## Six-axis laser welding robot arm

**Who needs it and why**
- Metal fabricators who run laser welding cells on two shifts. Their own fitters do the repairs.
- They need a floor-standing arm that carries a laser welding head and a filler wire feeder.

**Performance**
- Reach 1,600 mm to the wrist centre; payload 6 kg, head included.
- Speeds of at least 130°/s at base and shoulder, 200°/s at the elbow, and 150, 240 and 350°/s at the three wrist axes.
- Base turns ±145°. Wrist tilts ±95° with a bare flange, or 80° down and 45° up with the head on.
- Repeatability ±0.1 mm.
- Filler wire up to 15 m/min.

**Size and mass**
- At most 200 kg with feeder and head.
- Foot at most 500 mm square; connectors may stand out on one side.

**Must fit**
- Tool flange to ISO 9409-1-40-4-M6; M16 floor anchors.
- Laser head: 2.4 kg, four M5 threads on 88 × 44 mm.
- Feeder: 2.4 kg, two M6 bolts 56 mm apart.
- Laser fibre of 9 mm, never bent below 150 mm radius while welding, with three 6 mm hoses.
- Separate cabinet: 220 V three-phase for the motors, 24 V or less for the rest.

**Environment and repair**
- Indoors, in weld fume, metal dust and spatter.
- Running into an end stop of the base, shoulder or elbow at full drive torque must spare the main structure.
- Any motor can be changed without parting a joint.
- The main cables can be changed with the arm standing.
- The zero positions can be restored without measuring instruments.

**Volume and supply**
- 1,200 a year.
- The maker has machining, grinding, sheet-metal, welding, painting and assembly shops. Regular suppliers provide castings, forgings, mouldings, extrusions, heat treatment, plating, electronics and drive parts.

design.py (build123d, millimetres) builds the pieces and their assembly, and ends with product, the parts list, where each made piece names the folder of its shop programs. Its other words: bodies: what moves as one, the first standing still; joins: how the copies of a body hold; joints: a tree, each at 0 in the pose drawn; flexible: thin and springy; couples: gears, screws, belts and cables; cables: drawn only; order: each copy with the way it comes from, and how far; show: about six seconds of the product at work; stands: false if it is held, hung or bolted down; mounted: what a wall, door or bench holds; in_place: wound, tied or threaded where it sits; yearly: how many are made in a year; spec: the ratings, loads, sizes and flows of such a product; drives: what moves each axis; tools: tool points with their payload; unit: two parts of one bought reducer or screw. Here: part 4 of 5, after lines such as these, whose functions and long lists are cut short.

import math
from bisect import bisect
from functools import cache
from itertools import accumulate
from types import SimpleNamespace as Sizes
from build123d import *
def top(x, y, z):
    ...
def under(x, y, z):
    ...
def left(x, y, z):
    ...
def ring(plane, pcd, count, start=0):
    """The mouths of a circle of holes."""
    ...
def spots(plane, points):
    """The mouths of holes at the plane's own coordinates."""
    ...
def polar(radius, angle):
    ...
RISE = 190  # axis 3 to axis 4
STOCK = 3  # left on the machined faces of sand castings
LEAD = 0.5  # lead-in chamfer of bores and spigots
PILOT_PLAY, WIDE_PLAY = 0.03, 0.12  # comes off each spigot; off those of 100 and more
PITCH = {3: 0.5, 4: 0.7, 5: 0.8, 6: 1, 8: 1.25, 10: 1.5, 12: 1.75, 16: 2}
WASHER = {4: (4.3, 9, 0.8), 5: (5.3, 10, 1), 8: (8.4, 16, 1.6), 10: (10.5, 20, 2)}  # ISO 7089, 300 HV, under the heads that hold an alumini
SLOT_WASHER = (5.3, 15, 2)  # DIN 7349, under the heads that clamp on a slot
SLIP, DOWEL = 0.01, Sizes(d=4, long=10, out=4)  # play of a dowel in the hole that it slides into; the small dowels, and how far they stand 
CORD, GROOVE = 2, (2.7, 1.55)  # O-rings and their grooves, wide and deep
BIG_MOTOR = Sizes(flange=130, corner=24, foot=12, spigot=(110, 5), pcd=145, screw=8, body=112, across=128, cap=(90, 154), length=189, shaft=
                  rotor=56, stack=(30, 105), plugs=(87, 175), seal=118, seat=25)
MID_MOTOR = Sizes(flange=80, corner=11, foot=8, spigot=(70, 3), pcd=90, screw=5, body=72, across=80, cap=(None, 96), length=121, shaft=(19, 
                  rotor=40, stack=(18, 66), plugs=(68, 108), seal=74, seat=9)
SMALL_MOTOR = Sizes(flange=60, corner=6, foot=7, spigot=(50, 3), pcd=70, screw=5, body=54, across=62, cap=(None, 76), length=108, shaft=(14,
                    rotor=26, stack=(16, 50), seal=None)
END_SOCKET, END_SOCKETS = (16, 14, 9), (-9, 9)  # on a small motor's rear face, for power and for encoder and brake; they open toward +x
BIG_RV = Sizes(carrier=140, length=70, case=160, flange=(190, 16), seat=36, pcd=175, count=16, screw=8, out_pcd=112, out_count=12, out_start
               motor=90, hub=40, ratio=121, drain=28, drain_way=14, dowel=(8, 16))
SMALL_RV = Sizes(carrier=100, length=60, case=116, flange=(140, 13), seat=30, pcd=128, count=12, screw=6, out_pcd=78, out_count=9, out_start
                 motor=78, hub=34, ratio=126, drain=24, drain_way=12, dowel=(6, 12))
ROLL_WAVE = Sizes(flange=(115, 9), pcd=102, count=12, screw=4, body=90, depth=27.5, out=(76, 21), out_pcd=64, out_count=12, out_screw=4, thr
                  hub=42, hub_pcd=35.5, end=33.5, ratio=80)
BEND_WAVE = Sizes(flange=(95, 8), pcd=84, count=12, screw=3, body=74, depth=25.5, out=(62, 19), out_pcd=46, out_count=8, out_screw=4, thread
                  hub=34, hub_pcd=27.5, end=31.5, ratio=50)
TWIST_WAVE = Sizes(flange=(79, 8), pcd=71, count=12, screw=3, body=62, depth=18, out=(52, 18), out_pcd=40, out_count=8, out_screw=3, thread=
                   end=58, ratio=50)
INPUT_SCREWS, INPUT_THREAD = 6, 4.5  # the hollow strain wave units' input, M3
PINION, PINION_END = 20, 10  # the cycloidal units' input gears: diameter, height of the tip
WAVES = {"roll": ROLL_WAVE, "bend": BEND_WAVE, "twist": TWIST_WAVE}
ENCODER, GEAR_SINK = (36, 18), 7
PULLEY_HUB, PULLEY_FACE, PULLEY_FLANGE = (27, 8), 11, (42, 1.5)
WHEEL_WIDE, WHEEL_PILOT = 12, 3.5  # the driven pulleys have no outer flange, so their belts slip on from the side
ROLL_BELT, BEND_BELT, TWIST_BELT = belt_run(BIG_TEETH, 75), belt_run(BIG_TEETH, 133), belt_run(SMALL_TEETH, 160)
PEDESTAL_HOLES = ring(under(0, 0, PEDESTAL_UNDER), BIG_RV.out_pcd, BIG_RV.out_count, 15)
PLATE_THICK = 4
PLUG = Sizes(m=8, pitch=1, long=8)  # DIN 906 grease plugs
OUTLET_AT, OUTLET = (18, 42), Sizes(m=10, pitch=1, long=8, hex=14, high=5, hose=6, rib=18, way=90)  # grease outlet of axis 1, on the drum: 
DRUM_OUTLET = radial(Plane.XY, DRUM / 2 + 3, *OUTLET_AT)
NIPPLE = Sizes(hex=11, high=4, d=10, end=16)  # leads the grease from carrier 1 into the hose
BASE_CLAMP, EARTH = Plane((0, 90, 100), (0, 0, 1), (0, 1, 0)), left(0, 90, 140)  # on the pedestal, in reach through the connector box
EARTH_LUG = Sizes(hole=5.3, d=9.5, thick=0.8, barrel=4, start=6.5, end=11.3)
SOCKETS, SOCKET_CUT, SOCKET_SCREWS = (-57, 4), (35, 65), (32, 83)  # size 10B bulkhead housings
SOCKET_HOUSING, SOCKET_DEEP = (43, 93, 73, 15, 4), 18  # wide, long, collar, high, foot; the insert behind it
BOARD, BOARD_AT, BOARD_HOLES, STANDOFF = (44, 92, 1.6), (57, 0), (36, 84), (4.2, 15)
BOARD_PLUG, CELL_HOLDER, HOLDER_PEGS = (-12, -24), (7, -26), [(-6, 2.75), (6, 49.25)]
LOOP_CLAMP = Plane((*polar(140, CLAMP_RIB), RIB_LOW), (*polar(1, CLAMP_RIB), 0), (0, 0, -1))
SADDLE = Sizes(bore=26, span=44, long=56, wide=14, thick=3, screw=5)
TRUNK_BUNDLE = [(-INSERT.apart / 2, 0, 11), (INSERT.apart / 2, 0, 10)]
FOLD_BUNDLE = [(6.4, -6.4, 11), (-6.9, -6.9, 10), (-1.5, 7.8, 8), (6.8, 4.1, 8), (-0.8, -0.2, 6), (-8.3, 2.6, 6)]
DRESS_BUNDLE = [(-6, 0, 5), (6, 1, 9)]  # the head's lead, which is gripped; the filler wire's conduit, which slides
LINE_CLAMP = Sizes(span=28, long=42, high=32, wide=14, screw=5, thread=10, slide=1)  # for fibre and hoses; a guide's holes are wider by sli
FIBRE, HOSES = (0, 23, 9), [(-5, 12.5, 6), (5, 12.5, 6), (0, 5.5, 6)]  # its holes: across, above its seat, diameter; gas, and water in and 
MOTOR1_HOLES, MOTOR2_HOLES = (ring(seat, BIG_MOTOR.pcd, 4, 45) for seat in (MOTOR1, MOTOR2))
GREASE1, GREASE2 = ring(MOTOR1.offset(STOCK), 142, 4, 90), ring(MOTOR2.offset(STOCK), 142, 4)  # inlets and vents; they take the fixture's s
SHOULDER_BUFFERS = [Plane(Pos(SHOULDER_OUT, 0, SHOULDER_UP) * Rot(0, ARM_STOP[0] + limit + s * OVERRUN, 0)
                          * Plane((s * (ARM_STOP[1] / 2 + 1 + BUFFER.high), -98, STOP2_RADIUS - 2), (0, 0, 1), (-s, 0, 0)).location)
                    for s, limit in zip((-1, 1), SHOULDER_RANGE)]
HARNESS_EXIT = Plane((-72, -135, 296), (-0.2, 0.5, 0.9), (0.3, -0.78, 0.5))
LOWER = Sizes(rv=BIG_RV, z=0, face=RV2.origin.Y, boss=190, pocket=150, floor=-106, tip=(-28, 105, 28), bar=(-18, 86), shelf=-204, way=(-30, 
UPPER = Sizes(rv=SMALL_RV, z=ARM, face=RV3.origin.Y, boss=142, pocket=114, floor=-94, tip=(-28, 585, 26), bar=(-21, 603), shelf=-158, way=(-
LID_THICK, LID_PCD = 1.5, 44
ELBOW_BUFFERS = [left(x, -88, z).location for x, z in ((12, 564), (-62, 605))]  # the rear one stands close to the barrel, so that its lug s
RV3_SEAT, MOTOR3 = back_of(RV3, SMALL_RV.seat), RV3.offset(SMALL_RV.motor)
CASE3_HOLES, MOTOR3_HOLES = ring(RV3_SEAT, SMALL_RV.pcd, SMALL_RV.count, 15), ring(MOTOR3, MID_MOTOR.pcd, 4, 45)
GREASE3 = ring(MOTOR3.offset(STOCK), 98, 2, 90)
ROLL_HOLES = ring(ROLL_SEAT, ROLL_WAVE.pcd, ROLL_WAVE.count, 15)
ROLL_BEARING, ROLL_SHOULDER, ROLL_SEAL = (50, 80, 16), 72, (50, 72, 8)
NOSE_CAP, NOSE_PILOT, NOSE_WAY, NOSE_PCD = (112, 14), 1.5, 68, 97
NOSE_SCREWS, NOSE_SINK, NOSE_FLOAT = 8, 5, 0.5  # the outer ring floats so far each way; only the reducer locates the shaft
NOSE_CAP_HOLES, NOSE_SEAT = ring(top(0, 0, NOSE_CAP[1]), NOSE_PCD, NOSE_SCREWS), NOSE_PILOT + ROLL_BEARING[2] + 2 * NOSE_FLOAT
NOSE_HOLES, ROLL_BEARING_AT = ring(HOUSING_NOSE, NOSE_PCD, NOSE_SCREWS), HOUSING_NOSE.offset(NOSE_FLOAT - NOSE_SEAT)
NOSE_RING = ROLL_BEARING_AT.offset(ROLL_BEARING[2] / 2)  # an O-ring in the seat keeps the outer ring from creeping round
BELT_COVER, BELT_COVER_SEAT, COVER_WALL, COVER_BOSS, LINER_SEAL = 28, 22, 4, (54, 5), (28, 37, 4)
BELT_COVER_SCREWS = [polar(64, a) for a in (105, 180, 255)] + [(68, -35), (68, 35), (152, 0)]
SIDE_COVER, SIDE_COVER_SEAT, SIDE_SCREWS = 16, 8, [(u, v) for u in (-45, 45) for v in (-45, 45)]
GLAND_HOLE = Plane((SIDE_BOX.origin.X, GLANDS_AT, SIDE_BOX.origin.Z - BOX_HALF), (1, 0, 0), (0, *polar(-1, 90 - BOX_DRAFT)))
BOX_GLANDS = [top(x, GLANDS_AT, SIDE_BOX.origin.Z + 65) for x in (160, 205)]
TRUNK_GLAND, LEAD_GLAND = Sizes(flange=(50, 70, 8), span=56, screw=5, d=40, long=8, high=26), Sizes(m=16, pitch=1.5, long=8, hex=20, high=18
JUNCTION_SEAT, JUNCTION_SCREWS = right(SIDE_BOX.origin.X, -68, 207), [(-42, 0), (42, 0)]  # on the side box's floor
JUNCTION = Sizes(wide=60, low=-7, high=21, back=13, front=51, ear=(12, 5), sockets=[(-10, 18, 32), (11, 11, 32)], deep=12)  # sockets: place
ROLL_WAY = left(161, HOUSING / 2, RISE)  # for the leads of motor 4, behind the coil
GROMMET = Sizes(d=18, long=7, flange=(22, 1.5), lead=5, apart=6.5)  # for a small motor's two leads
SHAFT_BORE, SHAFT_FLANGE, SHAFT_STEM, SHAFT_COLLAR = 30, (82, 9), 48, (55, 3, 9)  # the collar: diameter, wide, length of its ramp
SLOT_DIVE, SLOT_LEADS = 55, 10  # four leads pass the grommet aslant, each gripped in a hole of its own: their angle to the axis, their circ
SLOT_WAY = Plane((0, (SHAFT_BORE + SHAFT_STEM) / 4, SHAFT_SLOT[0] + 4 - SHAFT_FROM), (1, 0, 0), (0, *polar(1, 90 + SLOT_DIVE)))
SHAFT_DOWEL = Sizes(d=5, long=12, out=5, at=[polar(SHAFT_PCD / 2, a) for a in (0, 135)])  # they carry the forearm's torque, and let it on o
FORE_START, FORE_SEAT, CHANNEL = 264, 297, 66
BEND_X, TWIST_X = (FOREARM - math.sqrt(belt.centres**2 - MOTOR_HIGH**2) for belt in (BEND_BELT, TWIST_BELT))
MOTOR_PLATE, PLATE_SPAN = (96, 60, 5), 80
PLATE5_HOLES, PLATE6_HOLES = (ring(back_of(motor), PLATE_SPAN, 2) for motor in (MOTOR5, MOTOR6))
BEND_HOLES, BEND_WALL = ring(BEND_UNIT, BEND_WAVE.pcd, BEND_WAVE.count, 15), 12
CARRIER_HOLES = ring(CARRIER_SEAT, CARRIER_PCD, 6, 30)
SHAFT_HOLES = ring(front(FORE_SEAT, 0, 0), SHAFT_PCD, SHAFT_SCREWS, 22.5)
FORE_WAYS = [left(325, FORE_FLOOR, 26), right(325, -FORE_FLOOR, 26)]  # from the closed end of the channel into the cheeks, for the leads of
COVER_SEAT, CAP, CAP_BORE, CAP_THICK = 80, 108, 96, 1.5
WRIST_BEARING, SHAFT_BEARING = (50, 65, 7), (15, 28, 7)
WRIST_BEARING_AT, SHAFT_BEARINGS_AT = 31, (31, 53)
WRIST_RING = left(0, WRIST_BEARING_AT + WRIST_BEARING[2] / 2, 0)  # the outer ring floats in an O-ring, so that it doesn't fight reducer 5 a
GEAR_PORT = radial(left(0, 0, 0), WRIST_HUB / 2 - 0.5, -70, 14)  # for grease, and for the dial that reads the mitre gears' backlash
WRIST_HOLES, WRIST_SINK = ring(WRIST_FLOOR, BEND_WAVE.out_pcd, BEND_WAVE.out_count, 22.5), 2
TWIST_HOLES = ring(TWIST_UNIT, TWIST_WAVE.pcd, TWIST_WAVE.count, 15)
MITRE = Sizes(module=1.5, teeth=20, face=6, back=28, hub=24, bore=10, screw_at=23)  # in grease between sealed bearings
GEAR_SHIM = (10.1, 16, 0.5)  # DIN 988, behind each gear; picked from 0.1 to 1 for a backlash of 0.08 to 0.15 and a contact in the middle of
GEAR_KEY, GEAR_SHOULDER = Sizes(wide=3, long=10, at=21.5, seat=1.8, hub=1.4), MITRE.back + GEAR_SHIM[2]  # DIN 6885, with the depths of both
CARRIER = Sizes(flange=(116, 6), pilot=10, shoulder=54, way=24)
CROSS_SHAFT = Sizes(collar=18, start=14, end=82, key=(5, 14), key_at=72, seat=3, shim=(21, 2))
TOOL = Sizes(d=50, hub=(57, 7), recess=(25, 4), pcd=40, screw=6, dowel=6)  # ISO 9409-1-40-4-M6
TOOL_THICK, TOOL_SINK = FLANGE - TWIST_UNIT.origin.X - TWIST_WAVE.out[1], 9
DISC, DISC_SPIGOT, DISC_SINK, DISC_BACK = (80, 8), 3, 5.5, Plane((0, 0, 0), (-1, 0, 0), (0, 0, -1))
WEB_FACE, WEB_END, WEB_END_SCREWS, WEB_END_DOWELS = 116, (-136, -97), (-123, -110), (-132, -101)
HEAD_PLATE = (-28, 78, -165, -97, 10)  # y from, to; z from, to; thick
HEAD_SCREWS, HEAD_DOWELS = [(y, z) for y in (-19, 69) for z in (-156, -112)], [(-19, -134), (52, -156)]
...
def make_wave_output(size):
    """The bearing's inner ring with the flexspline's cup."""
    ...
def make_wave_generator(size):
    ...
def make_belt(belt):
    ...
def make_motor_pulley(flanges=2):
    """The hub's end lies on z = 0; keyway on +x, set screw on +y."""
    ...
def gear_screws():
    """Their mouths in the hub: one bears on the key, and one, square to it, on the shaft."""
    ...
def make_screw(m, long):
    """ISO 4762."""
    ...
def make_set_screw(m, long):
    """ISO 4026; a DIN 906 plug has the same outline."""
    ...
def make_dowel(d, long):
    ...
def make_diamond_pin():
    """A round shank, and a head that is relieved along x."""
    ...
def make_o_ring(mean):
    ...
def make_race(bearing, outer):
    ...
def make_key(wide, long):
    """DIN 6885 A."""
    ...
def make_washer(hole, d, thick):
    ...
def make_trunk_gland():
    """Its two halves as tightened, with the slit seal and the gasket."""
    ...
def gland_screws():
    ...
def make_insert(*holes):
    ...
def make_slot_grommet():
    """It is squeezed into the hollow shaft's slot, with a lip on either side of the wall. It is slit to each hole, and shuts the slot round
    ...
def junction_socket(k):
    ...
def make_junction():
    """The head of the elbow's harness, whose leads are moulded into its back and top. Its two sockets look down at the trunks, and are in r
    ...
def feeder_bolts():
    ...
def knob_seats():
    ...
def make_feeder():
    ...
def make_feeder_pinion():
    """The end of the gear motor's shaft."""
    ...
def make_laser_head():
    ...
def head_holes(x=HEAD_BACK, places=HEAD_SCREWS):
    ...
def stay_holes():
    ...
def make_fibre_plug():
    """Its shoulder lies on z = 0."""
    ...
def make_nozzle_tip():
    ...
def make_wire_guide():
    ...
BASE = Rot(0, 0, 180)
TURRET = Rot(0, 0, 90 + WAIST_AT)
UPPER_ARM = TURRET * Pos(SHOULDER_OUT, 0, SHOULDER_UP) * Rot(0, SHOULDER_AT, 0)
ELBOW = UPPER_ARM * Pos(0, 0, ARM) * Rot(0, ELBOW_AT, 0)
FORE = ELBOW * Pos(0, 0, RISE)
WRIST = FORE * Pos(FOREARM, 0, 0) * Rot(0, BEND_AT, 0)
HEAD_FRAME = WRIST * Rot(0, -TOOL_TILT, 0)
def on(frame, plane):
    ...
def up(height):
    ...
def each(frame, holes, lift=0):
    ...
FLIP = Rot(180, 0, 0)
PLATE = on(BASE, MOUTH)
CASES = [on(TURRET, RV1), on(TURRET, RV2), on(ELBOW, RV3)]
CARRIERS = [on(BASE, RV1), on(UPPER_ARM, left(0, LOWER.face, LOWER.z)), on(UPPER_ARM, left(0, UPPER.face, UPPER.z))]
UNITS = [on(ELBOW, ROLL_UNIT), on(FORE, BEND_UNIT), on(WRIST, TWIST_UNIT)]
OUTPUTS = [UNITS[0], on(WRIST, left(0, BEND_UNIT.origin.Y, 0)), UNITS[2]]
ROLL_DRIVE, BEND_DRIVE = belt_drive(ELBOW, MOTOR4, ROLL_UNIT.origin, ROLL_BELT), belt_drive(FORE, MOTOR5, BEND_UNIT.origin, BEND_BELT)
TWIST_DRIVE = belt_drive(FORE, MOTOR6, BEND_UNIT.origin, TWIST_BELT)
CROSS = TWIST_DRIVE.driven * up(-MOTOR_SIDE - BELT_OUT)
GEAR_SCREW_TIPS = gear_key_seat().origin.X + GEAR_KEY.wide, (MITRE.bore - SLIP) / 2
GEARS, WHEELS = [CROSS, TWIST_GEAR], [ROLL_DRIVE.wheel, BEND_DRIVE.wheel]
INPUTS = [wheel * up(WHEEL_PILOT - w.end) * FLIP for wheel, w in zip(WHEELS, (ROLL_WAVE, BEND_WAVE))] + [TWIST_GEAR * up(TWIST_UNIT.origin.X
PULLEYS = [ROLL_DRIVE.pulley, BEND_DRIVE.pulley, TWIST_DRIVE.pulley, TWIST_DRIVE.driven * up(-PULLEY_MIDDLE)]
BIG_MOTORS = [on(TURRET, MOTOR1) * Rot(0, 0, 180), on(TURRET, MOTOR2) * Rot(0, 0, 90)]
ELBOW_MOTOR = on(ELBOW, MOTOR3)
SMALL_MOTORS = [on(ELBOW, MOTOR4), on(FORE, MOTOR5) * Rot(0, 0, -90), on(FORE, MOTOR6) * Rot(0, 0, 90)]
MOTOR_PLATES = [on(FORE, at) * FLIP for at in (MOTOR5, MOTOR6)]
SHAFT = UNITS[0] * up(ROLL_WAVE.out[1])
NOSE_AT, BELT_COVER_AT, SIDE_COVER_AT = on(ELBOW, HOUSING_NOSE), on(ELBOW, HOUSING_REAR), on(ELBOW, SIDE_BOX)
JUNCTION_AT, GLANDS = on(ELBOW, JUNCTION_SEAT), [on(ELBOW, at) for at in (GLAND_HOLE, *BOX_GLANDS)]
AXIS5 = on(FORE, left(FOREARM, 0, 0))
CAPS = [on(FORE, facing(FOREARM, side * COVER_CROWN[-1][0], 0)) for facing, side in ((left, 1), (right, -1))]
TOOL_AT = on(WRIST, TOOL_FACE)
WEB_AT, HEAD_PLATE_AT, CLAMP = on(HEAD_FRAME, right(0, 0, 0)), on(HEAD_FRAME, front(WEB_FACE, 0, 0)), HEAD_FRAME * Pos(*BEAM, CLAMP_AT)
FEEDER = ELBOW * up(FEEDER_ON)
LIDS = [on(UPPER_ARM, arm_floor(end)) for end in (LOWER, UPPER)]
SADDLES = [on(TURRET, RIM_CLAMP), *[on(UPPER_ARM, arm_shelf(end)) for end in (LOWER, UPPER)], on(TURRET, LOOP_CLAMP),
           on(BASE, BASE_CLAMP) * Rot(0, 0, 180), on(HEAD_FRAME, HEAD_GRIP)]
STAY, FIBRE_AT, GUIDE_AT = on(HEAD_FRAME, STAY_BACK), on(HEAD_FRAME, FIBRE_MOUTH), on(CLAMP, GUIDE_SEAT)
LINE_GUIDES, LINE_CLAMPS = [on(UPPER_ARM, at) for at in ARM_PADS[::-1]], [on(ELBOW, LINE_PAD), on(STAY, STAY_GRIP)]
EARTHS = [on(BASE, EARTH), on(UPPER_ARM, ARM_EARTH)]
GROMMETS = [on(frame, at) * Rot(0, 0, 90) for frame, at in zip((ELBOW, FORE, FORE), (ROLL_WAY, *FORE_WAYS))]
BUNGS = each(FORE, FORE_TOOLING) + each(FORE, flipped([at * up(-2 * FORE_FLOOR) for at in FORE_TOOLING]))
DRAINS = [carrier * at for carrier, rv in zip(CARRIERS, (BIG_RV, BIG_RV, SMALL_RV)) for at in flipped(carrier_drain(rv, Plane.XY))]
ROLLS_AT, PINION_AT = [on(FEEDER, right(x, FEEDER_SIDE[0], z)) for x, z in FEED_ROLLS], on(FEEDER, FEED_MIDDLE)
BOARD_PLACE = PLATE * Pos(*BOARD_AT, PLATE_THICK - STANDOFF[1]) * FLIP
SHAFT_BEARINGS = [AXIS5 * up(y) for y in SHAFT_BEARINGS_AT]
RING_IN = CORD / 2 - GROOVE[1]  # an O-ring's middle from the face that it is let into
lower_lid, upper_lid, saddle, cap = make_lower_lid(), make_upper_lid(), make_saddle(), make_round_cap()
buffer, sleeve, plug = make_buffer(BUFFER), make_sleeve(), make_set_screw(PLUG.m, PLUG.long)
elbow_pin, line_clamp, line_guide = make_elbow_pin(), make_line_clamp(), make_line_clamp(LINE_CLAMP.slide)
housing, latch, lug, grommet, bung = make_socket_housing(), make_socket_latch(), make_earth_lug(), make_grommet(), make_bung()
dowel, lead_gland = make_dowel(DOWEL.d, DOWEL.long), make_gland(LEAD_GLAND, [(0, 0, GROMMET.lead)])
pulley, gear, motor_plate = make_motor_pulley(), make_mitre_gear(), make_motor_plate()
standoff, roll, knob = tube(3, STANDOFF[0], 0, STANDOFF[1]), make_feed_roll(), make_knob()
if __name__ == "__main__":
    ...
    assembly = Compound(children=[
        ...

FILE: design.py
        *[on(TURRET, at) * buffer for at in SHOULDER_BUFFERS],  # Shoulder buffer
        *[at * make_dowel(*BIG_RV.dowel) for carrier in CARRIERS[:2] for at in each(carrier, carrier_dowel(BIG_RV, Plane.XY), -BIG_RV.dowel[1] / 2)],  # Main dowel
        *[at * make_cycloid_case("big") for at in CASES[:2]],  # Main reducer case
        *[at * make_cycloid_carrier("big") for at in CARRIERS[:2]],  # Main reducer carrier
        *[at * up(span[0]) * make_main_bearing("big") for at in CASES[:2] for span in main_bearings(BIG_RV)[2:]],  # Main reducer bearing
        *[at * up(6) * make_lip_seal(BIG_RV.carrier, main_bearings(BIG_RV)[1], 6) for at in CASES[:2]],  # Main reducer lip seal
        *[at * up(BIG_RV.seat + 8 + GROOVE[0] / 2) * make_o_ring(BIG_RV.case + 2 * RING_IN) for at in CASES[:2]],  # Main reducer case ring
        *[at * make_screw(8, 30) for case in CASES[:2] for at in each(case, case_holes(BIG_RV))],  # Main case screw
        *[at * make_screw(10, 35) for at in each(BASE, PEDESTAL_HOLES)],  # Pedestal screw
        *[at * make_motor_case("big") for at in BIG_MOTORS],  # Main motor case
        *[at * make_stator("big") for at in BIG_MOTORS],  # Main motor stator
        *[at * make_rotor("big") for at in BIG_MOTORS],  # Main motor rotor
        *[at * make_brake("big") for at in BIG_MOTORS],  # Main motor brake
        *[at * up(BIG_MOTOR.cap[1]) * make_encoder() for at in BIG_MOTORS],  # Main motor encoder
        *[at * up(-RING_IN) * make_o_ring(BIG_MOTOR.seal) for at in BIG_MOTORS],  # Main motor O-ring
        *[at * make_input_gear("big") for at in BIG_MOTORS],  # Main input gear
        *[at * up(PINION_END + GEAR_SINK - BIG_RV.motor) * FLIP * make_screw(6, 30) for at in BIG_MOTORS],  # Main gear screw
        *[at * make_screw(8, 20) for at in each(TURRET, MOTOR1_HOLES + MOTOR2_HOLES, BIG_MOTOR.foot)],  # Main motor screw
        *[at * up(-STOCK) * plug for at in each(TURRET, GREASE1 + GREASE2) + each(ELBOW, GREASE3)],  # Grease plug
        *[at * plug for at in DRAINS[1:]],  # Drain plug
        *[at * saddle for at in SADDLES],  # Saddle clamp
        *[at * make_insert(*TRUNK_BUNDLE) for at in SADDLES[:3]],  # Saddle insert
        *[at * make_insert(*FOLD_BUNDLE) for at in SADDLES[3:5]],  # Fold insert
        SADDLES[5] * make_insert(*DRESS_BUNDLE),  # Dress insert-1
        *[at * make_screw(5, 12) for place in SADDLES for at in each(place, saddle_holes(Plane.XY), SADDLE.thick)],  # Saddle screw
        UPPER_ARM * make_upper_arm(),  # Upper arm-1
        *[at * make_screw(10, 30) for at in each(UPPER_ARM, arm_holes(LOWER), -LOWER.rv.out_screw - 1)],  # Shoulder screw

        *[at * make_screw(8, 25) for at in each(UPPER_ARM, arm_holes(UPPER), -UPPER.rv.out_screw - 1)],  # Elbow screw
        *[at * make_washer(*WASHER[10]) for at in each(UPPER_ARM, arm_holes(LOWER), -LOWER.rv.out_screw - 1 - WASHER[10][2])],  # Shoulder washer
        *[at * make_washer(*WASHER[8]) for at in each(UPPER_ARM, arm_holes(UPPER), -UPPER.rv.out_screw - 1 - WASHER[8][2])],  # Elbow washer
        *[at * make_dowel(*SMALL_RV.dowel) for at in each(CARRIERS[2], carrier_dowel(SMALL_RV, Plane.XY), -SMALL_RV.dowel[1] / 2)],  # Elbow dowel
        *[at * elbow_pin for at in each(UPPER_ARM, ELBOW_BUFFERS)],  # Elbow stop pin
        *[at * sleeve for at in each(UPPER_ARM, ELBOW_BUFFERS)],  # Elbow buffer
        LIDS[0] * lower_lid,  # Lower lid-1
        LIDS[1] * upper_lid,  # Upper lid-1
        *[at * make_screw(4, 8) for lid in LIDS for at in each(lid, ring(Plane.XY, LID_PCD, 3), LID_THICK)],  # Lid screw
        ELBOW * make_elbow(),  # Elbow housing-1
        CASES[2] * make_cycloid_case("mid"),  # Elbow reducer case-1
        CARRIERS[2] * make_cycloid_carrier("mid"),  # Elbow reducer carrier-1
        *[CASES[2] * up(span[0]) * make_main_bearing("mid") for span in main_bearings(SMALL_RV)[2:]],  # Elbow reducer bearing
        CASES[2] * up(6) * make_lip_seal(SMALL_RV.carrier, main_bearings(SMALL_RV)[1], 6),  # Elbow reducer lip seal-1
        CASES[2] * up(SMALL_RV.seat + 8 + GROOVE[0] / 2) * make_o_ring(SMALL_RV.case + 2 * RING_IN),  # Elbow reducer case ring-1
        *[at * make_screw(6, 25) for at in each(CASES[2], case_holes(SMALL_RV))],  # Elbow case screw
        ELBOW_MOTOR * make_motor_case("mid"),  # Elbow motor case-1
        ELBOW_MOTOR * make_stator("mid"),  # Elbow motor stator-1
        ELBOW_MOTOR * make_rotor("mid"),  # Elbow motor rotor-1
        ELBOW_MOTOR * make_brake("mid"),  # Elbow motor brake-1
        ELBOW_MOTOR * up(MID_MOTOR.cap[1]) * make_encoder(),  # Elbow motor encoder-1
        ELBOW_MOTOR * up(-RING_IN) * make_o_ring(MID_MOTOR.seal),  # Elbow motor O-ring-1
        ELBOW_MOTOR * make_input_gear("mid"),  # Elbow input gear-1
        ELBOW_MOTOR * up(PINION_END + GEAR_SINK - SMALL_RV.motor) * FLIP * make_screw(6, 35),  # Elbow gear screw-1
        *[at * make_screw(5, 16) for at in each(ELBOW, MOTOR3_HOLES, MID_MOTOR.foot)],  # Elbow motor screw
        *[at * make_motor_case("small") for at in SMALL_MOTORS],  # Wrist motor case
        *[at * make_stator("small") for at in SMALL_MOTORS],  # Wrist motor stator
        *[drive.rotor * make_rotor("small") for drive in (ROLL_DRIVE, BEND_DRIVE, TWIST_DRIVE)],  # Wrist motor rotor
        *[at * make_brake("small") for at in SMALL_MOTORS],  # Wrist motor brake
        *[at * up(SMALL_MOTOR.cap[1]) * make_encoder() for at in SMALL_MOTORS],  # Wrist motor encoder
        *[at * make_screw(5, 20) for at in each(ELBOW, motor4_slots(), SLOT_WASHER[2])],  # Roll motor screw
        *[at * pulley for at in PULLEYS[:3]],  # Motor pulley
        PULLEYS[3] * make_motor_pulley(flanges=1),  # Cross pulley-1
        *[on(at, left(0, SMALL_MOTOR.shaft[0] / 2 + 6, PULLEY_HUB[1] / 2)) * make_set_screw(5, 6) for at in PULLEYS],  # Pulley set screw
        WHEELS[0] * make_roll_pulley(),  # Roll pulley-1
        WHEELS[1] * make_bend_pulley(),  # Bend pulley-1
        *[at * make_screw(3, 12) for place, w in zip(WHEELS, (ROLL_WAVE, BEND_WAVE)) for at in each(place, wheel_holes(w, WHEEL_WIDE))],  # Pulley screw
        ROLL_DRIVE.belt * make_belt(ROLL_BELT),  # Roll belt-1
        BEND_DRIVE.belt * make_belt(BEND_BELT),  # Bend belt-1
        TWIST_DRIVE.belt * make_belt(TWIST_BELT),  # Twist belt-1
        UNITS[0] * make_wave_housing("roll"),  # Roll reducer housing-1
        UNITS[0] * make_wave_rollers("roll"),  # Roll reducer rollers-1
        UNITS[0] * make_wave_bearing("roll"),  # Roll input bearing-1
        OUTPUTS[0] * make_wave_output("roll"),  # Roll flexspline-1
        INPUTS[0] * make_wave_generator("roll"),  # Roll wave generator-1
        *[at * make_screw(4, 16) for at in each(ELBOW, ROLL_HOLES, ROLL_WAVE.flange[1])],  # Roll reducer screw
        SHAFT * make_hollow_shaft(),  # Hollow shaft-1
        *[at * dowel for place, w in zip(OUTPUTS, WAVES.values()) for at in each(place, output_dowel(w, Plane.XY), w.out[1] - DOWEL.out)],  # Output dowel
        *[at * make_dowel(SHAFT_DOWEL.d, SHAFT_DOWEL.long) for at in each(SHAFT, shaft_dowels(), SHAFT_DOWEL.out - SHAFT_DOWEL.long)],  # Forearm dowel
        SHAFT * make_liner(),  # Liner-1
        SHAFT * make_slot_grommet(),  # Slot grommet-1
        *[at * make_screw(4, 14) for at in each(SHAFT, wave_output_holes(ROLL_WAVE, Plane.XY), SHAFT_FLANGE[1])],  # Shaft flange screw
        on(ELBOW, ROLL_BEARING_AT) * make_race(ROLL_BEARING, True),  # Nose bearing outer ring-1
        on(ELBOW, ROLL_BEARING_AT) * make_race(ROLL_BEARING, False),  # Nose bearing inner ring-1
        on(ELBOW, NOSE_RING) * make_o_ring(ROLL_BEARING[1] - 2 * RING_IN),  # Nose O-ring-1
        NOSE_AT * make_nose_cap(),  # Nose cap-1
        NOSE_AT * up(NOSE_CAP[1] - LEAD) * FLIP * make_lip_seal(*ROLL_SEAL),  # Nose seal-1
        *[at * make_screw(4, 16) for at in each(NOSE_AT, NOSE_CAP_HOLES, -NOSE_SINK)],  # Nose screw
        BELT_COVER_AT * make_belt_cover(),  # Belt cover-1
        BELT_COVER_AT * up(BELT_COVER + COVER_BOSS[1]) * FLIP * make_lip_seal(*LINER_SEAL),  # Liner seal-1
        *[at * make_screw(4, 30) for at in each(BELT_COVER_AT, spots(Plane.XY, BELT_COVER_SCREWS), BELT_COVER_SEAT)],  # Belt cover screw
        SIDE_COVER_AT * make_side_cover(),  # Side cover-1
        *[at * make_screw(4, 16) for at in each(SIDE_COVER_AT, spots(Plane.XY, SIDE_SCREWS), SIDE_COVER_SEAT)],  # Side cover screw
        JUNCTION_AT * make_junction(),  # Junction block-1
        *[at * make_screw(4, 25) for at in each(JUNCTION_AT, spots(Plane.XY, JUNCTION_SCREWS), JUNCTION.back + JUNCTION.ear[1])],  # Junction screw
        GLANDS[0] * make_trunk_gland(),  # Trunk gland-1
        *[at * make_screw(5, 16) for at in each(GLANDS[0], gland_screws())],  # Gland screw
        *[at * lead_gland for at in GLANDS[1:]],  # Lead gland
        *[at * grommet for at in GROMMETS],  # Grommet
        FEEDER * make_feeder(),  # Wire feeder-1
        *[at * roll for at in ROLLS_AT],  # Feed roll
        PINION_AT * make_feeder_pinion(),  # Feeder pinion-1
        *[at * knob for at in each(FEEDER, knob_seats())],  # Pressure knob
        *[at * make_screw(6, 65) for at in each(FEEDER, feeder_bolts())],  # Feeder screw
        FORE * make_forearm(),  # Forearm-1
        *[at * make_screw(5, 20) for at in each(FORE, SHAFT_HOLES, WASHER[5][2])],  # Forearm screw
        *[at * make_washer(*WASHER[5]) for at in each(FORE, SHAFT_HOLES)],  # Forearm washer
        *[at * bung for at in BUNGS],  # Hole plug
        *[at * motor_plate for at in MOTOR_PLATES],  # Motor plate
        *[at * make_screw(5, 12) for place in MOTOR_PLATES for at in each(place, motor_holes(SMALL_MOTOR, MOTOR_PLATE[2]))],  # Wrist motor screw
        *[at * make_screw(5, 20) for at in each(FORE, PLATE5_HOLES + PLATE6_HOLES, MOTOR_PLATE[2] + SLOT_WASHER[2])],  # Tension screw
        *[at * make_washer(*SLOT_WASHER) for at in each(ELBOW, motor4_slots()) + each(FORE, PLATE5_HOLES + PLATE6_HOLES, MOTOR_PLATE[2])],  # Slot washer
        UNITS[1] * make_wave_housing("bend"),  # Bend reducer housing-1
        UNITS[1] * make_wave_rollers("bend"),  # Bend reducer rollers-1
        UNITS[1] * make_wave_bearing("bend"),  # Bend input bearing-1
        OUTPUTS[1] * make_wave_output("bend"),  # Bend flexspline-1
        INPUTS[1] * make_wave_generator("bend"),  # Bend wave generator-1
        *[at * make_screw(3, 16) for at in each(FORE, BEND_HOLES, BEND_WAVE.flange[1])],  # Bend reducer screw
        AXIS5 * make_bearing_carrier(),  # Bearing carrier-1
        *[at * make_screw(4, 16) for at in each(FORE, CARRIER_HOLES, CARRIER.flange[1])],  # Carrier screw
        AXIS5 * up(WRIST_BEARING_AT) * make_race(WRIST_BEARING, True),  # Wrist bearing outer ring-1
        AXIS5 * up(WRIST_BEARING_AT) * make_race(WRIST_BEARING, False),  # Wrist bearing inner ring-1
        *[at * make_race(SHAFT_BEARING, True) for at in SHAFT_BEARINGS],  # Shaft bearing outer ring
        *[at * make_race(SHAFT_BEARING, False) for at in SHAFT_BEARINGS],  # Shaft bearing inner ring
        CROSS * make_cross_shaft(),  # Cross shaft-1
        on(CROSS, key_seat()) * make_key(*CROSS_SHAFT.key),  # Key-1
        SHAFT_BEARINGS[1] * up(SHAFT_BEARING[2]) * tube(SHAFT_BEARING[0] + 0.1, CROSS_SHAFT.shim[0], 0, CROSS_SHAFT.shim[1]),  # Support washer-1
        *[at * gear for at in GEARS],  # Mitre gear
        *[at * up(MITRE.back) * make_washer(*GEAR_SHIM) for at in GEARS],  # Gear shim
        *[on(at, gear_key_seat()) * make_key(GEAR_KEY.wide, GEAR_KEY.long) for at in GEARS],  # Gear key
        *[at * mouth * up(tip + 5 - MITRE.hub / 2) * make_set_screw(4, 5) for at in GEARS for mouth, tip in zip(gear_screws(), GEAR_SCREW_TIPS)],  # Gear set screw
        FORE * make_left_cover(),  # Left cover-1
        FORE * make_right_cover(),  # Right cover-1
        *[at * make_screw(4, 20) for side in (1, -1) for at in each(FORE, cheek_holes(side, COVER_SEAT))],  # Cover screw
        *[at * cap for at in CAPS],  # Round cap
        WRIST * make_wrist_body(),  # Wrist body-1
        *[at * make_screw(4, 10) for at in each(WRIST, WRIST_HOLES, -WRIST_SINK)],  # Wrist screw
        *[at * make_washer(*WASHER[4]) for at in each(WRIST, WRIST_HOLES, -WRIST_SINK - WASHER[4][2])],  # Wrist washer
        on(WRIST, WRIST_RING) * make_o_ring(WRIST_BEARING[1] - 2 * RING_IN),  # Wrist O-ring-1
        on(WRIST, GEAR_PORT) * plug,  # Gear plug-1
        UNITS[2] * make_wave_housing("twist"),  # Twist reducer housing-1
        UNITS[2] * make_wave_rollers("twist"),  # Twist reducer rollers-1
        UNITS[2] * make_wave_bearing("twist"),  # Twist input bearing-1
        OUTPUTS[2] * make_wave_output("twist"),  # Twist flexspline-1
        INPUTS[2] * make_wave_generator("twist"),  # Twist wave generator-1
        *[at * make_screw(3, 14) for at in each(WRIST, TWIST_HOLES, TWIST_WAVE.flange[1])],  # Twist reducer screw
        TOOL_AT * make_tool_flange(),  # Tool flange-1
        *[at * make_screw(3, 10) for at in each(TOOL_AT, wave_output_holes(TWIST_WAVE, Plane.XY), -TOOL_SINK)],  # Tool flange screw
        *[at * make_dowel(TOOL.dowel, 14) for at in each(TOOL_AT, dowel_hole(Plane.XY), -6)],  # Tool dowel
        TOOL_AT * make_bracket_disc(),  # Bracket disc-1
        *[at * make_screw(6, 16) for at in each(TOOL_AT, tool_holes(Plane.XY), DISC[1])],  # Disc screw
        WEB_AT * make_bracket_web(),  # Bracket web-1
        *[at * dowel for at in each(WEB_AT, web_dowels(), DOWEL.out - DOWEL.long) + each(HEAD_PLATE_AT, plate_holes(HEAD_DOWELS[:1]), DOWEL.out - DOWEL.long)],  # Bracket dowel
        on(HEAD_PLATE_AT, DIAMOND_AT) * up(DOWEL.out - DOWEL.long) * make_diamond_pin(),  # Diamond pin-1
        *[at * make_screw(5, 10) for at in each(TOOL_AT, disc_screws(DISC_BACK), -DISC_SINK)],  # Web screw
        HEAD_PLATE_AT * make_head_plate(),  # Head plate-1
        *[HEAD_PLATE_AT * Pos(0, z, HEAD_PLATE[4] - DISC_SINK) * make_screw(5, 12) for z in WEB_END_SCREWS],  # Head plate screw
        HEAD_FRAME * make_laser_head(),  # Laser head-1
        HEAD_FRAME * make_nozzle_tip(),  # Nozzle tip-1
        *[at * make_screw(5, 20) for at in each(HEAD_FRAME, head_holes(WEB_FACE))],  # Head screw
        CLAMP * make_wire_clamp(),  # Wire clamp-1
        on(CLAMP, CLAMP_PINCH) * make_screw(4, 30),  # Clamp screw-1
        on(CLAMP, LINK_AT) * make_wire_link(),  # Wire link-1
        on(CLAMP, CLAMP_PIVOT) * up(LINK) * make_screw(4, 20),  # Link screw-1
        GUIDE_AT * make_wire_holder(),  # Wire holder-1
        on(GUIDE_AT, HOLDER_SCREW) * make_screw(4, 16),  # Holder screw-1
        GUIDE_AT * make_wire_guide(),  # Wire guide-1
        on(GUIDE_AT, left(0, (GUIDE - PILOT_PLAY) / 2 + 6, 0)) * make_set_screw(4, 6),  # Guide set screw-1
        FIBRE_AT * make_fibre_plug(),  # Fibre plug-1
        STAY * make_fibre_stay(),  # Fibre stay-1
        *[at * make_screw(5, 16) for at in each(HEAD_FRAME, stay_holes(), STAY_THICK)],  # Stay screw
        *[at * line_guide for at in LINE_GUIDES],  # Line guide
        *[at * line_clamp for at in LINE_CLAMPS],  # Line clamp
        *[at * make_screw(5, 40) for place in LINE_GUIDES + LINE_CLAMPS for at in each(place, line_holes(Plane.XY), LINE_CLAMP.high)],  # Line screw
    ])


# ---- The product
def point(place, *at):
    return [round(v, 3) for v in (place * Pos(*at)).position]


def way(place, *along):
    return [round(v, 6) for v in ((place * Pos(*(along or (0, 0, 1)))).position - place.position).normalized()]


def made(folder, material, finish):
    return {"folder": folder, "material": material, "finish": finish}


def bought(name, material, finish, grams, *threads):
    return {"bought": name, "material": material, "finish": finish, "grams": grams, **({"threads": sum(threads, [])} if threads else {})}


def threads(holes, m, depth, male=False, pitch=None):
    return [{"male": male, "d": m, "pitch": pitch or PITCH[m], "from": point(at, 0, 0, 0), "to": point(at, 0, 0, -depth)} for at in holes]


def motor_pieces(name, sold_as, m, grams):
    case, stator, rotor, brake, encoder = grams
    return {f"{name} motor case": bought(sold_as, "aluminium", DARK, case, *([] if m.seal else [threads(motor_holes(m, m.foot), m.screw, m.foot)])),
            f"{name} motor stator": bought(sold_as, "electrical steel and copper", "copper", stator),
            f"{name} motor rotor": bought(sold_as, "steel and magnets", "steel", rotor, *([threads([under(0, 0, -m.shaft[1]).location], 6, 18)] if m.seal else [])),
            f"{name} motor brake": bought(sold_as, "steel", "zinc steel", brake),
            f"{name} motor encoder": bought(sold_as, "FR4 and glass", "green plastic", encoder)}


def cycloid_pieces(name, sold_as, rv, grams):
    case, carrier, bearing, gear = grams
    return {f"{name} reducer case": bought(sold_as, "alloy steel", "blackened steel", case),
            f"{name} reducer carrier": bought(sold_as, "alloy steel", "steel", carrier, threads(carrier_holes(rv), rv.out_screw, 16),
                                              threads(flipped(carrier_drain(rv, Plane.XY)), PLUG.m, PLUG.long + 2, pitch=PLUG.pitch)),
            f"{name} reducer bearing": bought(sold_as, "bearing steel", "ground steel", bearing),
            f"{name} input gear": bought(sold_as, "alloy steel", "ground steel", gear),
            f"{name} reducer lip seal": bought(sold_as, "rubber NBR", "black rubber", 15),
            f"{name} reducer case ring": bought(sold_as, "rubber NBR", "black rubber", 2)}


def wave_pieces(name, sold_as, w, grams):
    housing, rollers, bearing, output, generator = grams
    hub = [threads(ring(under(0, 0, -w.end), w.hub_pcd, INPUT_SCREWS), 3, INPUT_THREAD)] if w.bore else []
    return {f"{name} reducer housing": bought(sold_as, "alloy steel", DARK, housing),
            f"{name} reducer rollers": bought(sold_as, "bearing steel", "ground steel", rollers),
            f"{name} input bearing": bought(sold_as, "bearing steel", "ground steel", bearing),
            f"{name} flexspline": bought(sold_as, "alloy steel", "steel", output, threads(wave_output_holes(w, top(0, 0, w.out[1])), w.out_screw, w.thread)),
            f"{name} wave generator": bought(sold_as, "alloy steel", "ground steel", generator, *hub)}


def named(name, *numbers):
    """Copies of a piece: all up to one number, or from the first number to the second."""
    first, last = numbers if len(numbers) > 1 else (1, numbers[0])
    return [f"{name}-{k}" for k in range(first, last + 1)]


def ones(*names):
    return [f"{name}-1" for name in names]


def motor_fixed(name, k):
    return [f"{name} motor {part}-{k}" for part in ("case", "stator", "brake", "encoder")]


def cycloid_fixed(name, k):
    return [f"{name} reducer {part}-{k}" for part in ("case", "lip seal", "case ring")] + named(f"{name} reducer bearing", 2 * k - 1, 2 * k)


def wave_unit(name):
    return ones(f"{name} reducer housing", f"{name} reducer rollers", f"{name} input bearing", f"{name} flexspline", f"{name} wave generator")


def put(copies, place=None, travel=0, *along):
    """Comes in along the place's z, from below it if the travel is negative."""
    step = {"put": copies if isinstance(copies, list) else [copies]}
    return {**step, "from": way(place, *(along or (0, 0, travel))), "travel": abs(travel)} if place else step


def group(name, *steps):
    return {"group": name, "steps": list(steps)}


def geared_motor(name, k, at):
    return group(f"{name} motor {k}", put(motor_fixed(name, k) + [f"{name} motor rotor-{k}"]), put(f"{name} motor O-ring-{k}", at, -70),
                 put(f"{name} input gear-{k}", at, -60), put(f"{name} gear screw-{k}", at, -45))


def pulley_on(k):
    return [put(f"Motor pulley-{k}" if k < 4 else "Cross pulley-1", PULLEYS[k - 1], 30), put(f"Pulley set screw-{k}", PULLEYS[k - 1], 12, 0, 1, 0)]


def gear_on(k):
    at = GEARS[k - 1]
    return [put(f"Gear shim-{k}", at, -25), put(f"Gear key-{k}", at, 8, 1, 0, 0), put(f"Mitre gear-{k}", at, -25),
            *[put(f"Gear set screw-{2 * k - 1 + n}", at * mouth, 12) for n, mouth in enumerate(gear_screws())]]


def plated_motor(k):
    at = MOTOR_PLATES[k - 2]
    return [group(f"Wrist motor {k}", put(motor_fixed("Wrist", k) + [f"Wrist motor rotor-{k}"]), put(f"Motor plate-{k - 1}", at, 40),
                  put(named("Wrist motor screw", 4 * k - 7, 4 * k - 4), at, 20), *pulley_on(k)),
            put(f"@Wrist motor {k}", at, 140), put(named("Slot washer", 2 * k + 1, 2 * k + 2), at, 35), put(named("Tension screw", 2 * k - 3, 2 * k - 2), at, 35)]


def saddle_on(k):
    insert = (named("Saddle insert", 3) + named("Fold insert", 2) + ones("Dress insert"))[k - 1]
    return [put(insert, SADDLES[k - 1], 45), put(f"Saddle clamp-{k}", SADDLES[k - 1], 45), put(named("Saddle screw", 2 * k - 1, 2 * k), SADDLES[k - 1], 45)]


def saddle_parts(k):
    return [f"Saddle clamp-{k}", *named("Saddle screw", 2 * k - 1, 2 * k)]


def line_holder_on(k):
    name, at = (named("Line guide", 2) + named("Line clamp", 2))[k - 1], (LINE_GUIDES + LINE_CLAMPS)[k - 1]
    return [put(name, at, 20), put(named("Line screw", 2 * k - 1, 2 * k), at, 45)]


def hinge(name, fixed, moves, place, limits=None, at=0):
    return {"name": name, "type": "hinge", "on": fixed, "moves": moves, "at": point(place, 0, 0, 0), "axis": way(place),
            **({"range": [v - at for v in limits]} if limits else {})}


def cable(d, *runs, finish="black rubber"):
    """Each run is a body, its frame and points (x, y, z, and the direction there)."""
    return {"d": d, "finish": finish, "through": [[name, point(frame, *p[:3]), way(frame, *p[3:])] for name, frame, points in runs for p in points]}


RED, DARK, SILVER = "#b3141c paint", "#2e2f31 paint", "aluminium"
IRON, CAST, ALLOY, STEEL, SHEET = "cast iron", "aluminium A356", "aluminium 6061-T6", "steel C45", "steel DC01"
SCREWS = {"Levelling": (16, 20), "Earth": (5, 10), "Plate": (4, 10), "Connector": (4, 8), "Board": (3, 6), "Main case": (8, 30),
          "Pedestal": (10, 35), "Main gear": (6, 30), "Main motor": (8, 20), "Saddle": (5, 12), "Shoulder": (10, 30), "Elbow": (8, 25),
          "Lid": (4, 8), "Elbow case": (6, 25), "Elbow gear": (6, 35), "Elbow motor": (5, 16), "Roll motor": (5, 20), "Pulley": (3, 12), "Roll reducer": (4, 16),
          "Shaft flange": (4, 14), "Nose": (4, 16), "Belt cover": (4, 30),
          "Side cover": (4, 16), "Junction": (4, 25), "Feeder": (6, 65), "Forearm": (5, 20), "Wrist motor": (5, 12), "Tension": (5, 20), "Bend reducer": (3, 16),
          "Carrier": (4, 16), "Cover": (4, 20), "Wrist": (4, 10),
          "Twist reducer": (3, 14), "Tool flange": (3, 10), "Disc": (6, 16), "Web": (5, 10), "Head plate": (5, 12), "Head": (5, 20), "Clamp": (4, 30),
          "Link": (4, 20), "Holder": (4, 16), "Gland": (5, 16), "Stay": (5, 16), "Line": (5, 40)}
POWER_CONNECTOR = "heavy duty connector, size 10B bulkhead housing with two latches, modular insert: 2 x 5 poles 400 V 20 A, 12 poles 250 V 10 A, and earth"
CONNECTOR = "heavy duty connector, size 10B bulkhead housing with two latches, 42 poles and screen, for 24 V and signals, 10 A"
FEEDER_UNIT = "four-roll wire feeder with spur gearbox, two driven rolls, 24 V 50 W gear motor with tacho, wire 0.8 to 1.6"
HEAD_UNIT = "wobble laser welding head 2 kW, QBH fibre socket, with camera"
NOSE_BEARING, CHEEK_BEARING = "6010-2RS C3 sealed ball bearing, 50 x 80 x 16", "61810-2RS sealed ball bearing, 50 x 65 x 7"
ORIGIN = [Location()]
Y_AXIS = left(0, 0, 0)


def circling(r, angle, z, sense, climb=0):
    """A point on a circle round axis 1, with the direction along it."""
    return (*polar(r, angle), z, *polar(sense, angle + 90), climb)


def gripped(name, k, hole, sense):
    """Through a hole in the insert of saddle k."""
    across, above, _ = hole
    return name, SADDLES[k], [(across, s * sense * SADDLE.wide / 2, SADDLE.bore / 2 + above, 0, sense, 0) for s in (-1, 1)]

def through_base(socket, v, k):
    """From a connector to the pedestal's clamp, then in a rolling fold to the clamp under the turret; k is its place in the bundle, which is sleeved and greased."""
    a, b, _ = FOLD_BUNDLE[k]
    held, r = BASE_CLAMP.offset(SADDLE.bore / 2).origin, math.hypot(LOOP_CLAMP.origin.X, LOOP_CLAMP.origin.Y)
    low, high, fold, bend = 66, 178, -25, math.degrees((56 + a) / r)
    places = [Vector(b, a).rotate(Axis.Z, -18 * n) for n in range(1, 5)]  # the bundle takes a quarter turn on its way up
    return [("base", PLATE, [(SOCKETS[socket], v, PLATE_THICK - SOCKET_DEEP, 0, 0, -1)]),
            ("base", BASE, [(b - 62, held.Y + 62, held.Z - a, 0, -1, 0)]),
            gripped("base", 4, FOLD_BUNDLE[k], -1),
            ("base", BASE, [circling(r + b - 10, 38, low + 14 - a, -1, -0.25), circling(r + b, 8, low - a, -1), circling(r + b, fold, low - a, -1),
                            (*polar(r + b, fold - bend), (low + high) / 2, 0, 0, 1), circling(r + b, fold, high + a, 1)]),
            ("turret", TURRET, [circling(r + at.X, angle, high + rise + at.Y, 1, 0.15) for at, (angle, rise) in zip(places, ((20, 12), (65, 28), (110, 46), (155, 64)))]),
            gripped("turret", 3, FOLD_BUNDLE[k], -1)]


def trunk(k):
    """From the base to its socket in the junction block; the power trunk and the signal trunk lie side by side."""
    hole, (gx, gy, _) = TRUNK_BUNDLE[k], GLAND_HOLE.origin
    across, s = hole[0], -hole[0]
    return cable(hole[2], *through_base(k, -20, k),
                 ("turret", on(TURRET, HARNESS_EXIT), [(-s, 0, 0, 0, 0, 1)]),
                 ("turret", TURRET, [(-56, -200, 298 - s, 0.25, -0.9, -0.35)]), gripped("turret", 0, hole, -1), ("turret", TURRET, [(131 + s, -262 + s, 329 - s, 0.55, 0, 0.8)]),
                 ("upper arm", UPPER_ARM, [(-15 - s * 0.7, -246 + s * 0.7, 0, 0, 0.3, 1)]), gripped("upper arm", 1, hole, 1),
                 ("upper arm", UPPER_ARM, [(LOWER.way[0] - s, *LOWER.way[1:], -0.1, 0.2, 1), (-42 - s, -175, 330, 0, 0.1, 1), (UPPER.way[0] - s, *UPPER.way[1:], 0.15, -0.05, 1)]),
                 gripped("upper arm", 2, hole, 1), ("upper arm", UPPER_ARM, [(-6 - s * 0.7, -192, 662 + s * 0.7, 0.6, -0.5, 0.6), (46, -208, 671 + s, 1, 0.15, -0.45)]),
                 ("elbow", ELBOW, [(104, -176, 24 + s, 0.85, 0.5, 0.1), (gx - 20 - s * 0.7, gy - 18, 52 + s * 0.7, 0.55, 0.5, 0.65)]),
                 ("elbow", GLANDS[0], [(across, 0, z, 0, 0, -1) for z in (TRUNK_GLAND.high, -TRUNK_GLAND.long)]),
                 ("elbow", on(JUNCTION_AT, junction_socket(k)), [(0, 0, -JUNCTION.deep, 0, 0, -1)]))


def through_roll(a, b):
    """From the junction block nearly twice round the hollow shaft, through the grommet in its slot and along its bore; a and b are the place in the bundle.
    At the ends of axis 4 the coil's radius is 32 and 58, in a room of 24 to 64."""
    coil = [(COIL.start + b - COIL.pitch * n / 4, *polar(COIL.r + a, 90 - 90 * n), *polar(1, -90 * n)) for n in range(7)]
    u, v, _ = Vector(a, b).rotate(Axis.Z, 90 - SLOT_DIVE).normalized() * SLOT_LEADS / 2
    return [("elbow", ELBOW, [(COIL.start - 2 + b, JUNCTION_BACK, 221 + a, 0, 1, 0), *[(x, y, RISE + z, -0.05, dy, dz) for x, y, z, dy, dz in coil]]),
            ("forearm", FORE, [(181 + b, -COIL.r - 7 - a, 20, -0.2, 0, 1), (173 + b, -24, 49 + a, 0, 1, 0)]),
            ("forearm", on(SHAFT, SLOT_WAY), [(u, v, z + v / math.tan(math.radians(SLOT_DIVE)), 0, 0, 1) for z in (-8, 6)]),
            ("forearm", FORE, [(228 + b, 0.7 * u, 0.7 * v, 1, 0, 0)])]


def to_socket(frame, k):
    """The last point of a small motor's lead."""
    return frame, [(END_SOCKET[0] / 2, END_SOCKETS[k], SMALL_MOTOR.length + END_SOCKET[2] / 2, -1, 0, 0)]


def wrist_lead(motor, k):
    """Through a grommet where the channel is still closed, then inside the cheek to its socket, which is in reach with the cover off."""
    side, hole = (1, -1)[motor], FORE_WAYS[motor].origin
    s = (k - 0.5) * side
    a, b, z, x = side * COIL.apart / 2, s * COIL.apart, hole.Z + s * GROMMET.apart, (BEND_X, TWIST_X)[motor] - side * END_SOCKETS[k]
    return cable(GROMMET.lead, *through_roll(a, b),
                 ("forearm", FORE, [(FORE_SEAT - 7, a, b, 1, 0, 0), (hole.X, side * 32, z, 0, side, 0), (hole.X, hole.Y, z, 0, side, 0),
                                    (hole.X + 22, hole.Y + side * 21, z, 1, 0, 0), *[(x - 36, hole.Y + side * 11, z, 1, 0, 0)] * (side > 0)]),
                 ("forearm", *to_socket(SMALL_MOTORS[motor + 1], k)))


def behind_coil(k):
    """From the junction block down the wall of the barrel, 12 and more behind the coil; k is the place in the square of four."""
    x, r = 159 + 6 * (k % 2), 52 + 6 * (k // 2)
    return [(x, JUNCTION_BACK, 211 - 6 * (k // 2), 0, 1, 0), (x, -r - 2, RISE - 6, 0, 0.2, -1)], x, r


def elbow_lead(d, k):
    """Down the neck to motor 3."""
    (start, x, r), s = behind_coil(k + 2), 3.5 - 7 * k
    return cable(d, ("elbow", ELBOW, [*start, (x, -38, RISE - 44, 0, 0.75, -0.65), (x - 4, -14, 112, -0.3, 0.4, -0.85), (130 - s, 10, 48 + s, -0.7, 0.15, -0.7),
                                      (72, 21, 10 + s, -1, 0, -0.05), (46, 46, 8 + s, -0.2, 1, -0.1), *[(46, 76, -6, 0, 1, 0)] * k,
                                      (MID_MOTOR.body / 2 + 3, MOTOR3.origin.Y + MID_MOTOR.plugs[k] - 6, 0, -0.3, 1, -0.1)]))


def roll_lead(k):
    """Under the hollow shaft to its grommet, then along motor 4 to the socket."""
    (start, x, r), hole, s = behind_coil(k), ROLL_WAY.origin, (k - 0.5) * GROMMET.apart
    return cable(GROMMET.lead, ("elbow", ELBOW, [*start, (x, 0, RISE - r, 0, 1, 0), (x, 43, RISE - 24 + s, 0, 0.4, 0.9),
                                                 *[(hole.X, y, RISE + s, 0, 1, 0) for y in (hole.Y - 4, hole.Y)], (hole.X + 17, hole.Y + 15, RISE + 1.5 * s, 1, 0, 0),
                                                 (206, hole.Y + 7, RISE + END_SOCKETS[k], 1, 0, 0), (222, hole.Y + 23, RISE + END_SOCKETS[k], 0.05, 1, 0)]),
                 ("elbow", *to_socket(SMALL_MOTORS[0], 1 - k)))


def service_arch(k):
    """One free arch over the wrist; the head's lead is tied along the conduit."""
    across = DRESS_BUNDLE[k][0]
    return [("elbow", ELBOW, [(415, across - 41, 428, 0.6, 0, 0.8), (562, across - 7, 556, 0.9, 0.3, 0.3)]), ("forearm", FORE, [(742, across + 53, 329, 0.75, 0.25, -0.65)]),
            ("tool", HEAD_FRAME, [(171, across + 69, 117, -0.35, -0.05, -0.95)])]


def into_guide():
    """The conduit's last bend, which lies aslant in its wide hole in the saddle behind the head."""
    x, z, radius = CONDUIT_BEND
    return "tool", HEAD_FRAME, [(x + radius * (1 - u), BEAM[1], z - radius * v, v, 0, -u) for u, v in (polar(1, a) for a in (0, GUIDE_TILT / 2, GUIDE_TILT))]


def held_line(name, place, sense):
    """The fibre in a guide or a clamp."""
    return name, place, [(FIBRE[0], s * sense * LINE_CLAMP.wide / 2, FIBRE[1], 0, sense, 0) for s in (-1, 1)]


CONDUIT_BEND = (99, -99, 180)  # behind the head: x and z of its start, radius
JUNCTION_BACK = JUNCTION_SEAT.origin.Y - JUNCTION.back
COIL = Sizes(r=42, start=207, pitch=12, apart=5.5)  # the leads of motors 5 and 6 round axis 4, sleeved, and gripped at both ends
# Supply: the control cabinet (380 V three-phase, 6 kVA) holds the main breaker, a 220 V transformer, the six axis drivers, the feeder's driver, a 24 V 10 A supply
#   and the two-channel stop relay, which cuts all seven drivers and the head's rail, opens the laser's interlock and lets the brakes close.
#   Drive rail, 220 V three-phase from the drivers, alone on the power connector: motors 1 and 2 (6 A, 18 A peak, 1.5 mm2) and motor 3 (4.5 A, 14 A peak, 1 mm2)
#   on nine of its 20 A poles, motors 4 to 6 (1.3 A, 4 A peak, 0.5 mm2) on nine of its 10 A poles. The drivers watch each motor's current and trip on overload.
#   Driver 3 limits its motor to 6.6 A, which gives that joint's peak torque and spares its reducer.
#   Each motor's earth core starts at that connector's frame, and earths the turret, the elbow or the forearm through the motor's bare seat. The base and the upper
#   arm have a 2.5 mm2 wire and a screw of their own; the side cover and the cheek covers close on bare faces.
#   All that is 24 V or less uses the other connector (36 of its 42 poles) and cables of its own:
#   Brake rail, 24 V 3.2 A from a relay for each axis: 0.9 A for brakes 1 and 2, 0.5 A for brake 3, 0.3 A for brakes 4 to 6; a pair in each encoder's cable.
#   Encoder rail, 5 V 1.5 A from the drivers, with an RS-485 pair for each encoder; the battery board adds 3.6 V 0.3 mA, which keeps the turns counted while the
#   supply is off.
#   Feeder, 24 V 2.5 A from a reversing PWM driver, which holds the wire speed that the controller sets; a pair for the motor and one for its tacho.
#   Head rail, 24 V 1.5 A, fused, for the wobble drive and the camera, with an RS-485 pair and a video pair. The 24 V loads add up to 7.2 A.
#   Motors 1 and 2 have their own two cables each. The power trunk (4 x 1, 12 x 0.5 and 1 x 2.5 mm2) and the signal trunk (22 pairs of 0.14 to 0.5 mm2) are gripped on
#   both sides of each joint and plug into the junction block (20 A poles), which feeds motors 3 to 6, the feeder and the head. Motors 4 to 6 have a 5 mm lead of
#   4 x 0.5 mm2 and a 5 mm lead of four thin pairs.
#   Gas, water and the wire from the spool come with the laser source; the hoses run with the fibre, in its guides and clamps.
#   The fibre keeps a radius of 200 (180 where axis 3 ends), the conduit one of 150, and the head's lead has its length, in the welding poses. Programs keep out of
#   the corners of HEAD_ZONE, where they bend tighter: axis 5 more than 20 up, and axis 6 beyond 90 while axis 4 or 5 is near its end.
CABLES = [
    cable(8, *through_base(0, 0, 3),
          ("turret", TURRET, [circling(132, -95, 254, 1), (52, -106, 303, 0, 0.1, 1), (38, -83, 341, -0.45, 0.75, 0.5), (-20, -70, 374, -0.85, 0, 0.5),
                              (-66, -21, 408, -0.1, 1, 0.1)])),
    cable(6, *through_base(1, 0, 4),
          ("turret", TURRET, [circling(122, -105, 256, 1), (38, -108, 303, 0.1, 0.1, 1), (29, -85, 344, -0.2, 0.7, 0.65), (-5, -72, 410, -0.35, 0, 1),
                              (-34, -62, 478, -0.35, 0.4, 0.85), (-46, -16, 496, -0.1, 1, 0)])),
    cable(8, *through_base(0, 20, 2),
          ("turret", TURRET, [*[circling(124, a, 246, 1) for a in (-105, -55, -10)], (118, 46, 294, 0.3, 0.2, 1), (146, 40, 352, 0.15, 0.3, 1),
                              (150, 72, 377, 0, 1, 0.15), (174, 99, 378, 1, 0.1, 0)])),
    cable(6, *through_base(1, 12, 5),
          ("turret", TURRET, [*[circling(114, a, 248, 1) for a in (-105, -60, -18)], (122, 30, 294, 0.45, 0.2, 1), (155, 34, 350, 0.2, 0.3, 1),
                              (158, 62, 369, 0.1, 1, 0.1), (162, 100, 366, 0, 1, 0), (158, 160, 382, 0, 1, 0.3), (179, 187, 396, 1, 0.2, 0.2)])),
    trunk(0), trunk(1), elbow_lead(6, 0), elbow_lead(5, 1), roll_lead(0), roll_lead(1), *[wrist_lead(motor, k) for motor in (0, 1) for k in (0, 1)],
    cable(5, ("elbow", GLANDS[1], [(0, 0, z, 0, 0, 1) for z in (JUNCTION_SEAT.origin.Z + JUNCTION.high - BOX_GLANDS[0].origin.Z, LEAD_GLAND.high)]),
          ("elbow", FEEDER, [(157, -78, 27, -0.1, 1, 0), (*FEEDER_SOCKET.origin, 0, 1, 0)])),
    cable(5, ("elbow", GLANDS[2], [(0, 0, z, 0, 0, 1) for z in (JUNCTION_SEAT.origin.Z + JUNCTION.high - BOX_GLANDS[1].origin.Z, LEAD_GLAND.high)]),
          *service_arch(0), gripped("tool", 5, DRESS_BUNDLE[0], 1),
          ("tool", HEAD_FRAME, [(98, 40, -172, 0, 0, -1), (116, 35, -191, 0.96, -0.28, 0), (*HEAD_SOCKET.origin, 0, 0, 1)])),
    cable(5, ("elbow", FEEDER, [(FEEDER_MOTOR[0] + 67, FEEDER_SIDE[0] + 6, FEED_ROLLS[1][1] + 15, 1, 0, 0)]),  # the filler wire's conduit, from the feeder to the guide
          *service_arch(1), into_guide(), ("tool", GUIDE_AT, [(0, 0, GUIDE_END, 0, 0, -1)])),
    # the fibre: from a slack length on the floor, which axes 1 and 2 draw on, through the arm's guides, where it slides as axis 3 bends, and in one arch to its plug
    cable(FIBRE[2], ("turret", TURRET, [(-420, -620, FIBRE[2] / 2, 1, 0.45, 0), (-130, -470, FIBRE[2] / 2, 1, 0.6, 0), (150, -300, 290, 0.05, 0.2, 1)]),
          *[held_line("upper arm", at, 1) for at in LINE_GUIDES], ("upper arm", UPPER_ARM, [(41, -226, 659, 1.55, 0.4, 1.4)]), held_line("elbow", LINE_CLAMPS[0], 1),
          ("elbow", ELBOW, [(164, -7, 525, 0, 0.5, 1.9), (262, 52, 785, 1.4, 0.3, 1.4), (530, 63, 862, 1.9, -0.1, -0.45)]),
          ("forearm", FORE, [(740, 26, 488, 0.8, -0.3, -1.8)]), held_line("tool", LINE_CLAMPS[1], -1), ("tool", FIBRE_AT, [(0, 0, FIBRE_PLUG.boot[1], 0, 0, -1)]),
          finish="yellow plastic"),
    cable(2.4, ("base", PLATE, [(SOCKETS[0], 28, PLATE_THICK - SOCKET_DEEP, 0, 0, -1)]), ("base", BASE, [(60, 170, 132, 0, -1, 0.1)]),
          ("base", EARTHS[0], [(EARTH_LUG.end, 0, EARTH_LUG.barrel / 2, -1, 0, 0)]), finish="green and yellow plastic"),
    cable(2.4, ("upper arm", UPPER_ARM, [(LOWER.bar[0] - 6, LOWER.shelf - 12, 66, 0, 0.9, -0.45), (-26, -175, 58, 0, 1, 0)]),  # out of the power trunk
          ("upper arm", EARTHS[1], [(EARTH_LUG.end, 0, EARTH_LUG.barrel / 2, -1, 0, 0)]), finish="green and yellow plastic"),
    *[cable(1.6, ("base", BOARD_PLACE, [(BOARD_PLUG[0], BOARD_PLUG[1] + s, BOARD[2] + 6, 0, 0, 1), (BOARD_PLUG[0] - 20, BOARD_PLUG[1] + s, 30, -1, 0, 0)]),
            ("base", PLATE, [(SOCKETS[1] + 8, 24 - s, PLATE_THICK - SOCKET_DEEP, 0, 0, 1)]), finish=finish)
            for s, finish in ((-1.25, "red plastic"), (1.25, "black plastic"))],
    cable(OUTLET.hose, ("base", DRAINS[0], [(0, 0, z, 0, 0, 1) for z in (NIPPLE.high, 60)]),  # the hose for the old grease of axis 1
          ("base", on(BASE, DRUM_OUTLET), [(0, 0, z, 0, 0, 1) for z in (-100, -OUTLET.long)]), finish="white plastic"),
]

product = {
    "name": "Six-axis laser welding robot arm",
    "yearly": 1200,
    "pieces": {
        "Base": made("base", IRON, DARK), "Connector plate": made("connector_plate", SHEET, DARK), "Battery board": made("battery_board", "FR4", "green plastic"),
        "Turret": made("turret", "ductile iron", RED), "Stop pin": made("stop_pin", STEEL, RED), "Upper arm": made("upper_arm", CAST, RED), "Lower lid": made("lower_lid", SHEET, RED),
        "Upper lid": made("upper_lid", SHEET, RED),
        "Elbow housing": made("elbow", CAST, RED), "Belt cover": made("belt_cover", CAST, RED), "Side cover": made("side_cover", CAST, DARK),
        "Hollow shaft": made("hollow_shaft", STEEL, "steel"), "Liner": made("liner", "acetal (POM)", "black plastic"), "Nose cap": made("nose_cap", ALLOY, RED), 
        "Roll pulley": made("roll_pulley", ALLOY, SILVER), "Bend pulley": made("bend_pulley", ALLOY, SILVER),
        "Forearm": made("forearm", CAST, RED), "Left cover": made("left_cover", CAST, RED), "Right cover": made("right_cover", CAST, RED),
        "Round cap": made("round_cap", ALLOY, DARK),
        "Motor plate": made("motor_plate", "mild steel S235", "zinc steel"), "Bearing carrier": made("bearing_carrier", ALLOY, DARK),
        "Cross shaft": made("cross_shaft", STEEL, "steel"),
        "Wrist body": made("wrist_body", CAST, DARK), "Tool flange": made("tool_flange", STEEL, "nickel"), "Bracket disc": made("bracket_disc", ALLOY, SILVER),
        "Bracket web": made("bracket_web", ALLOY, SILVER),
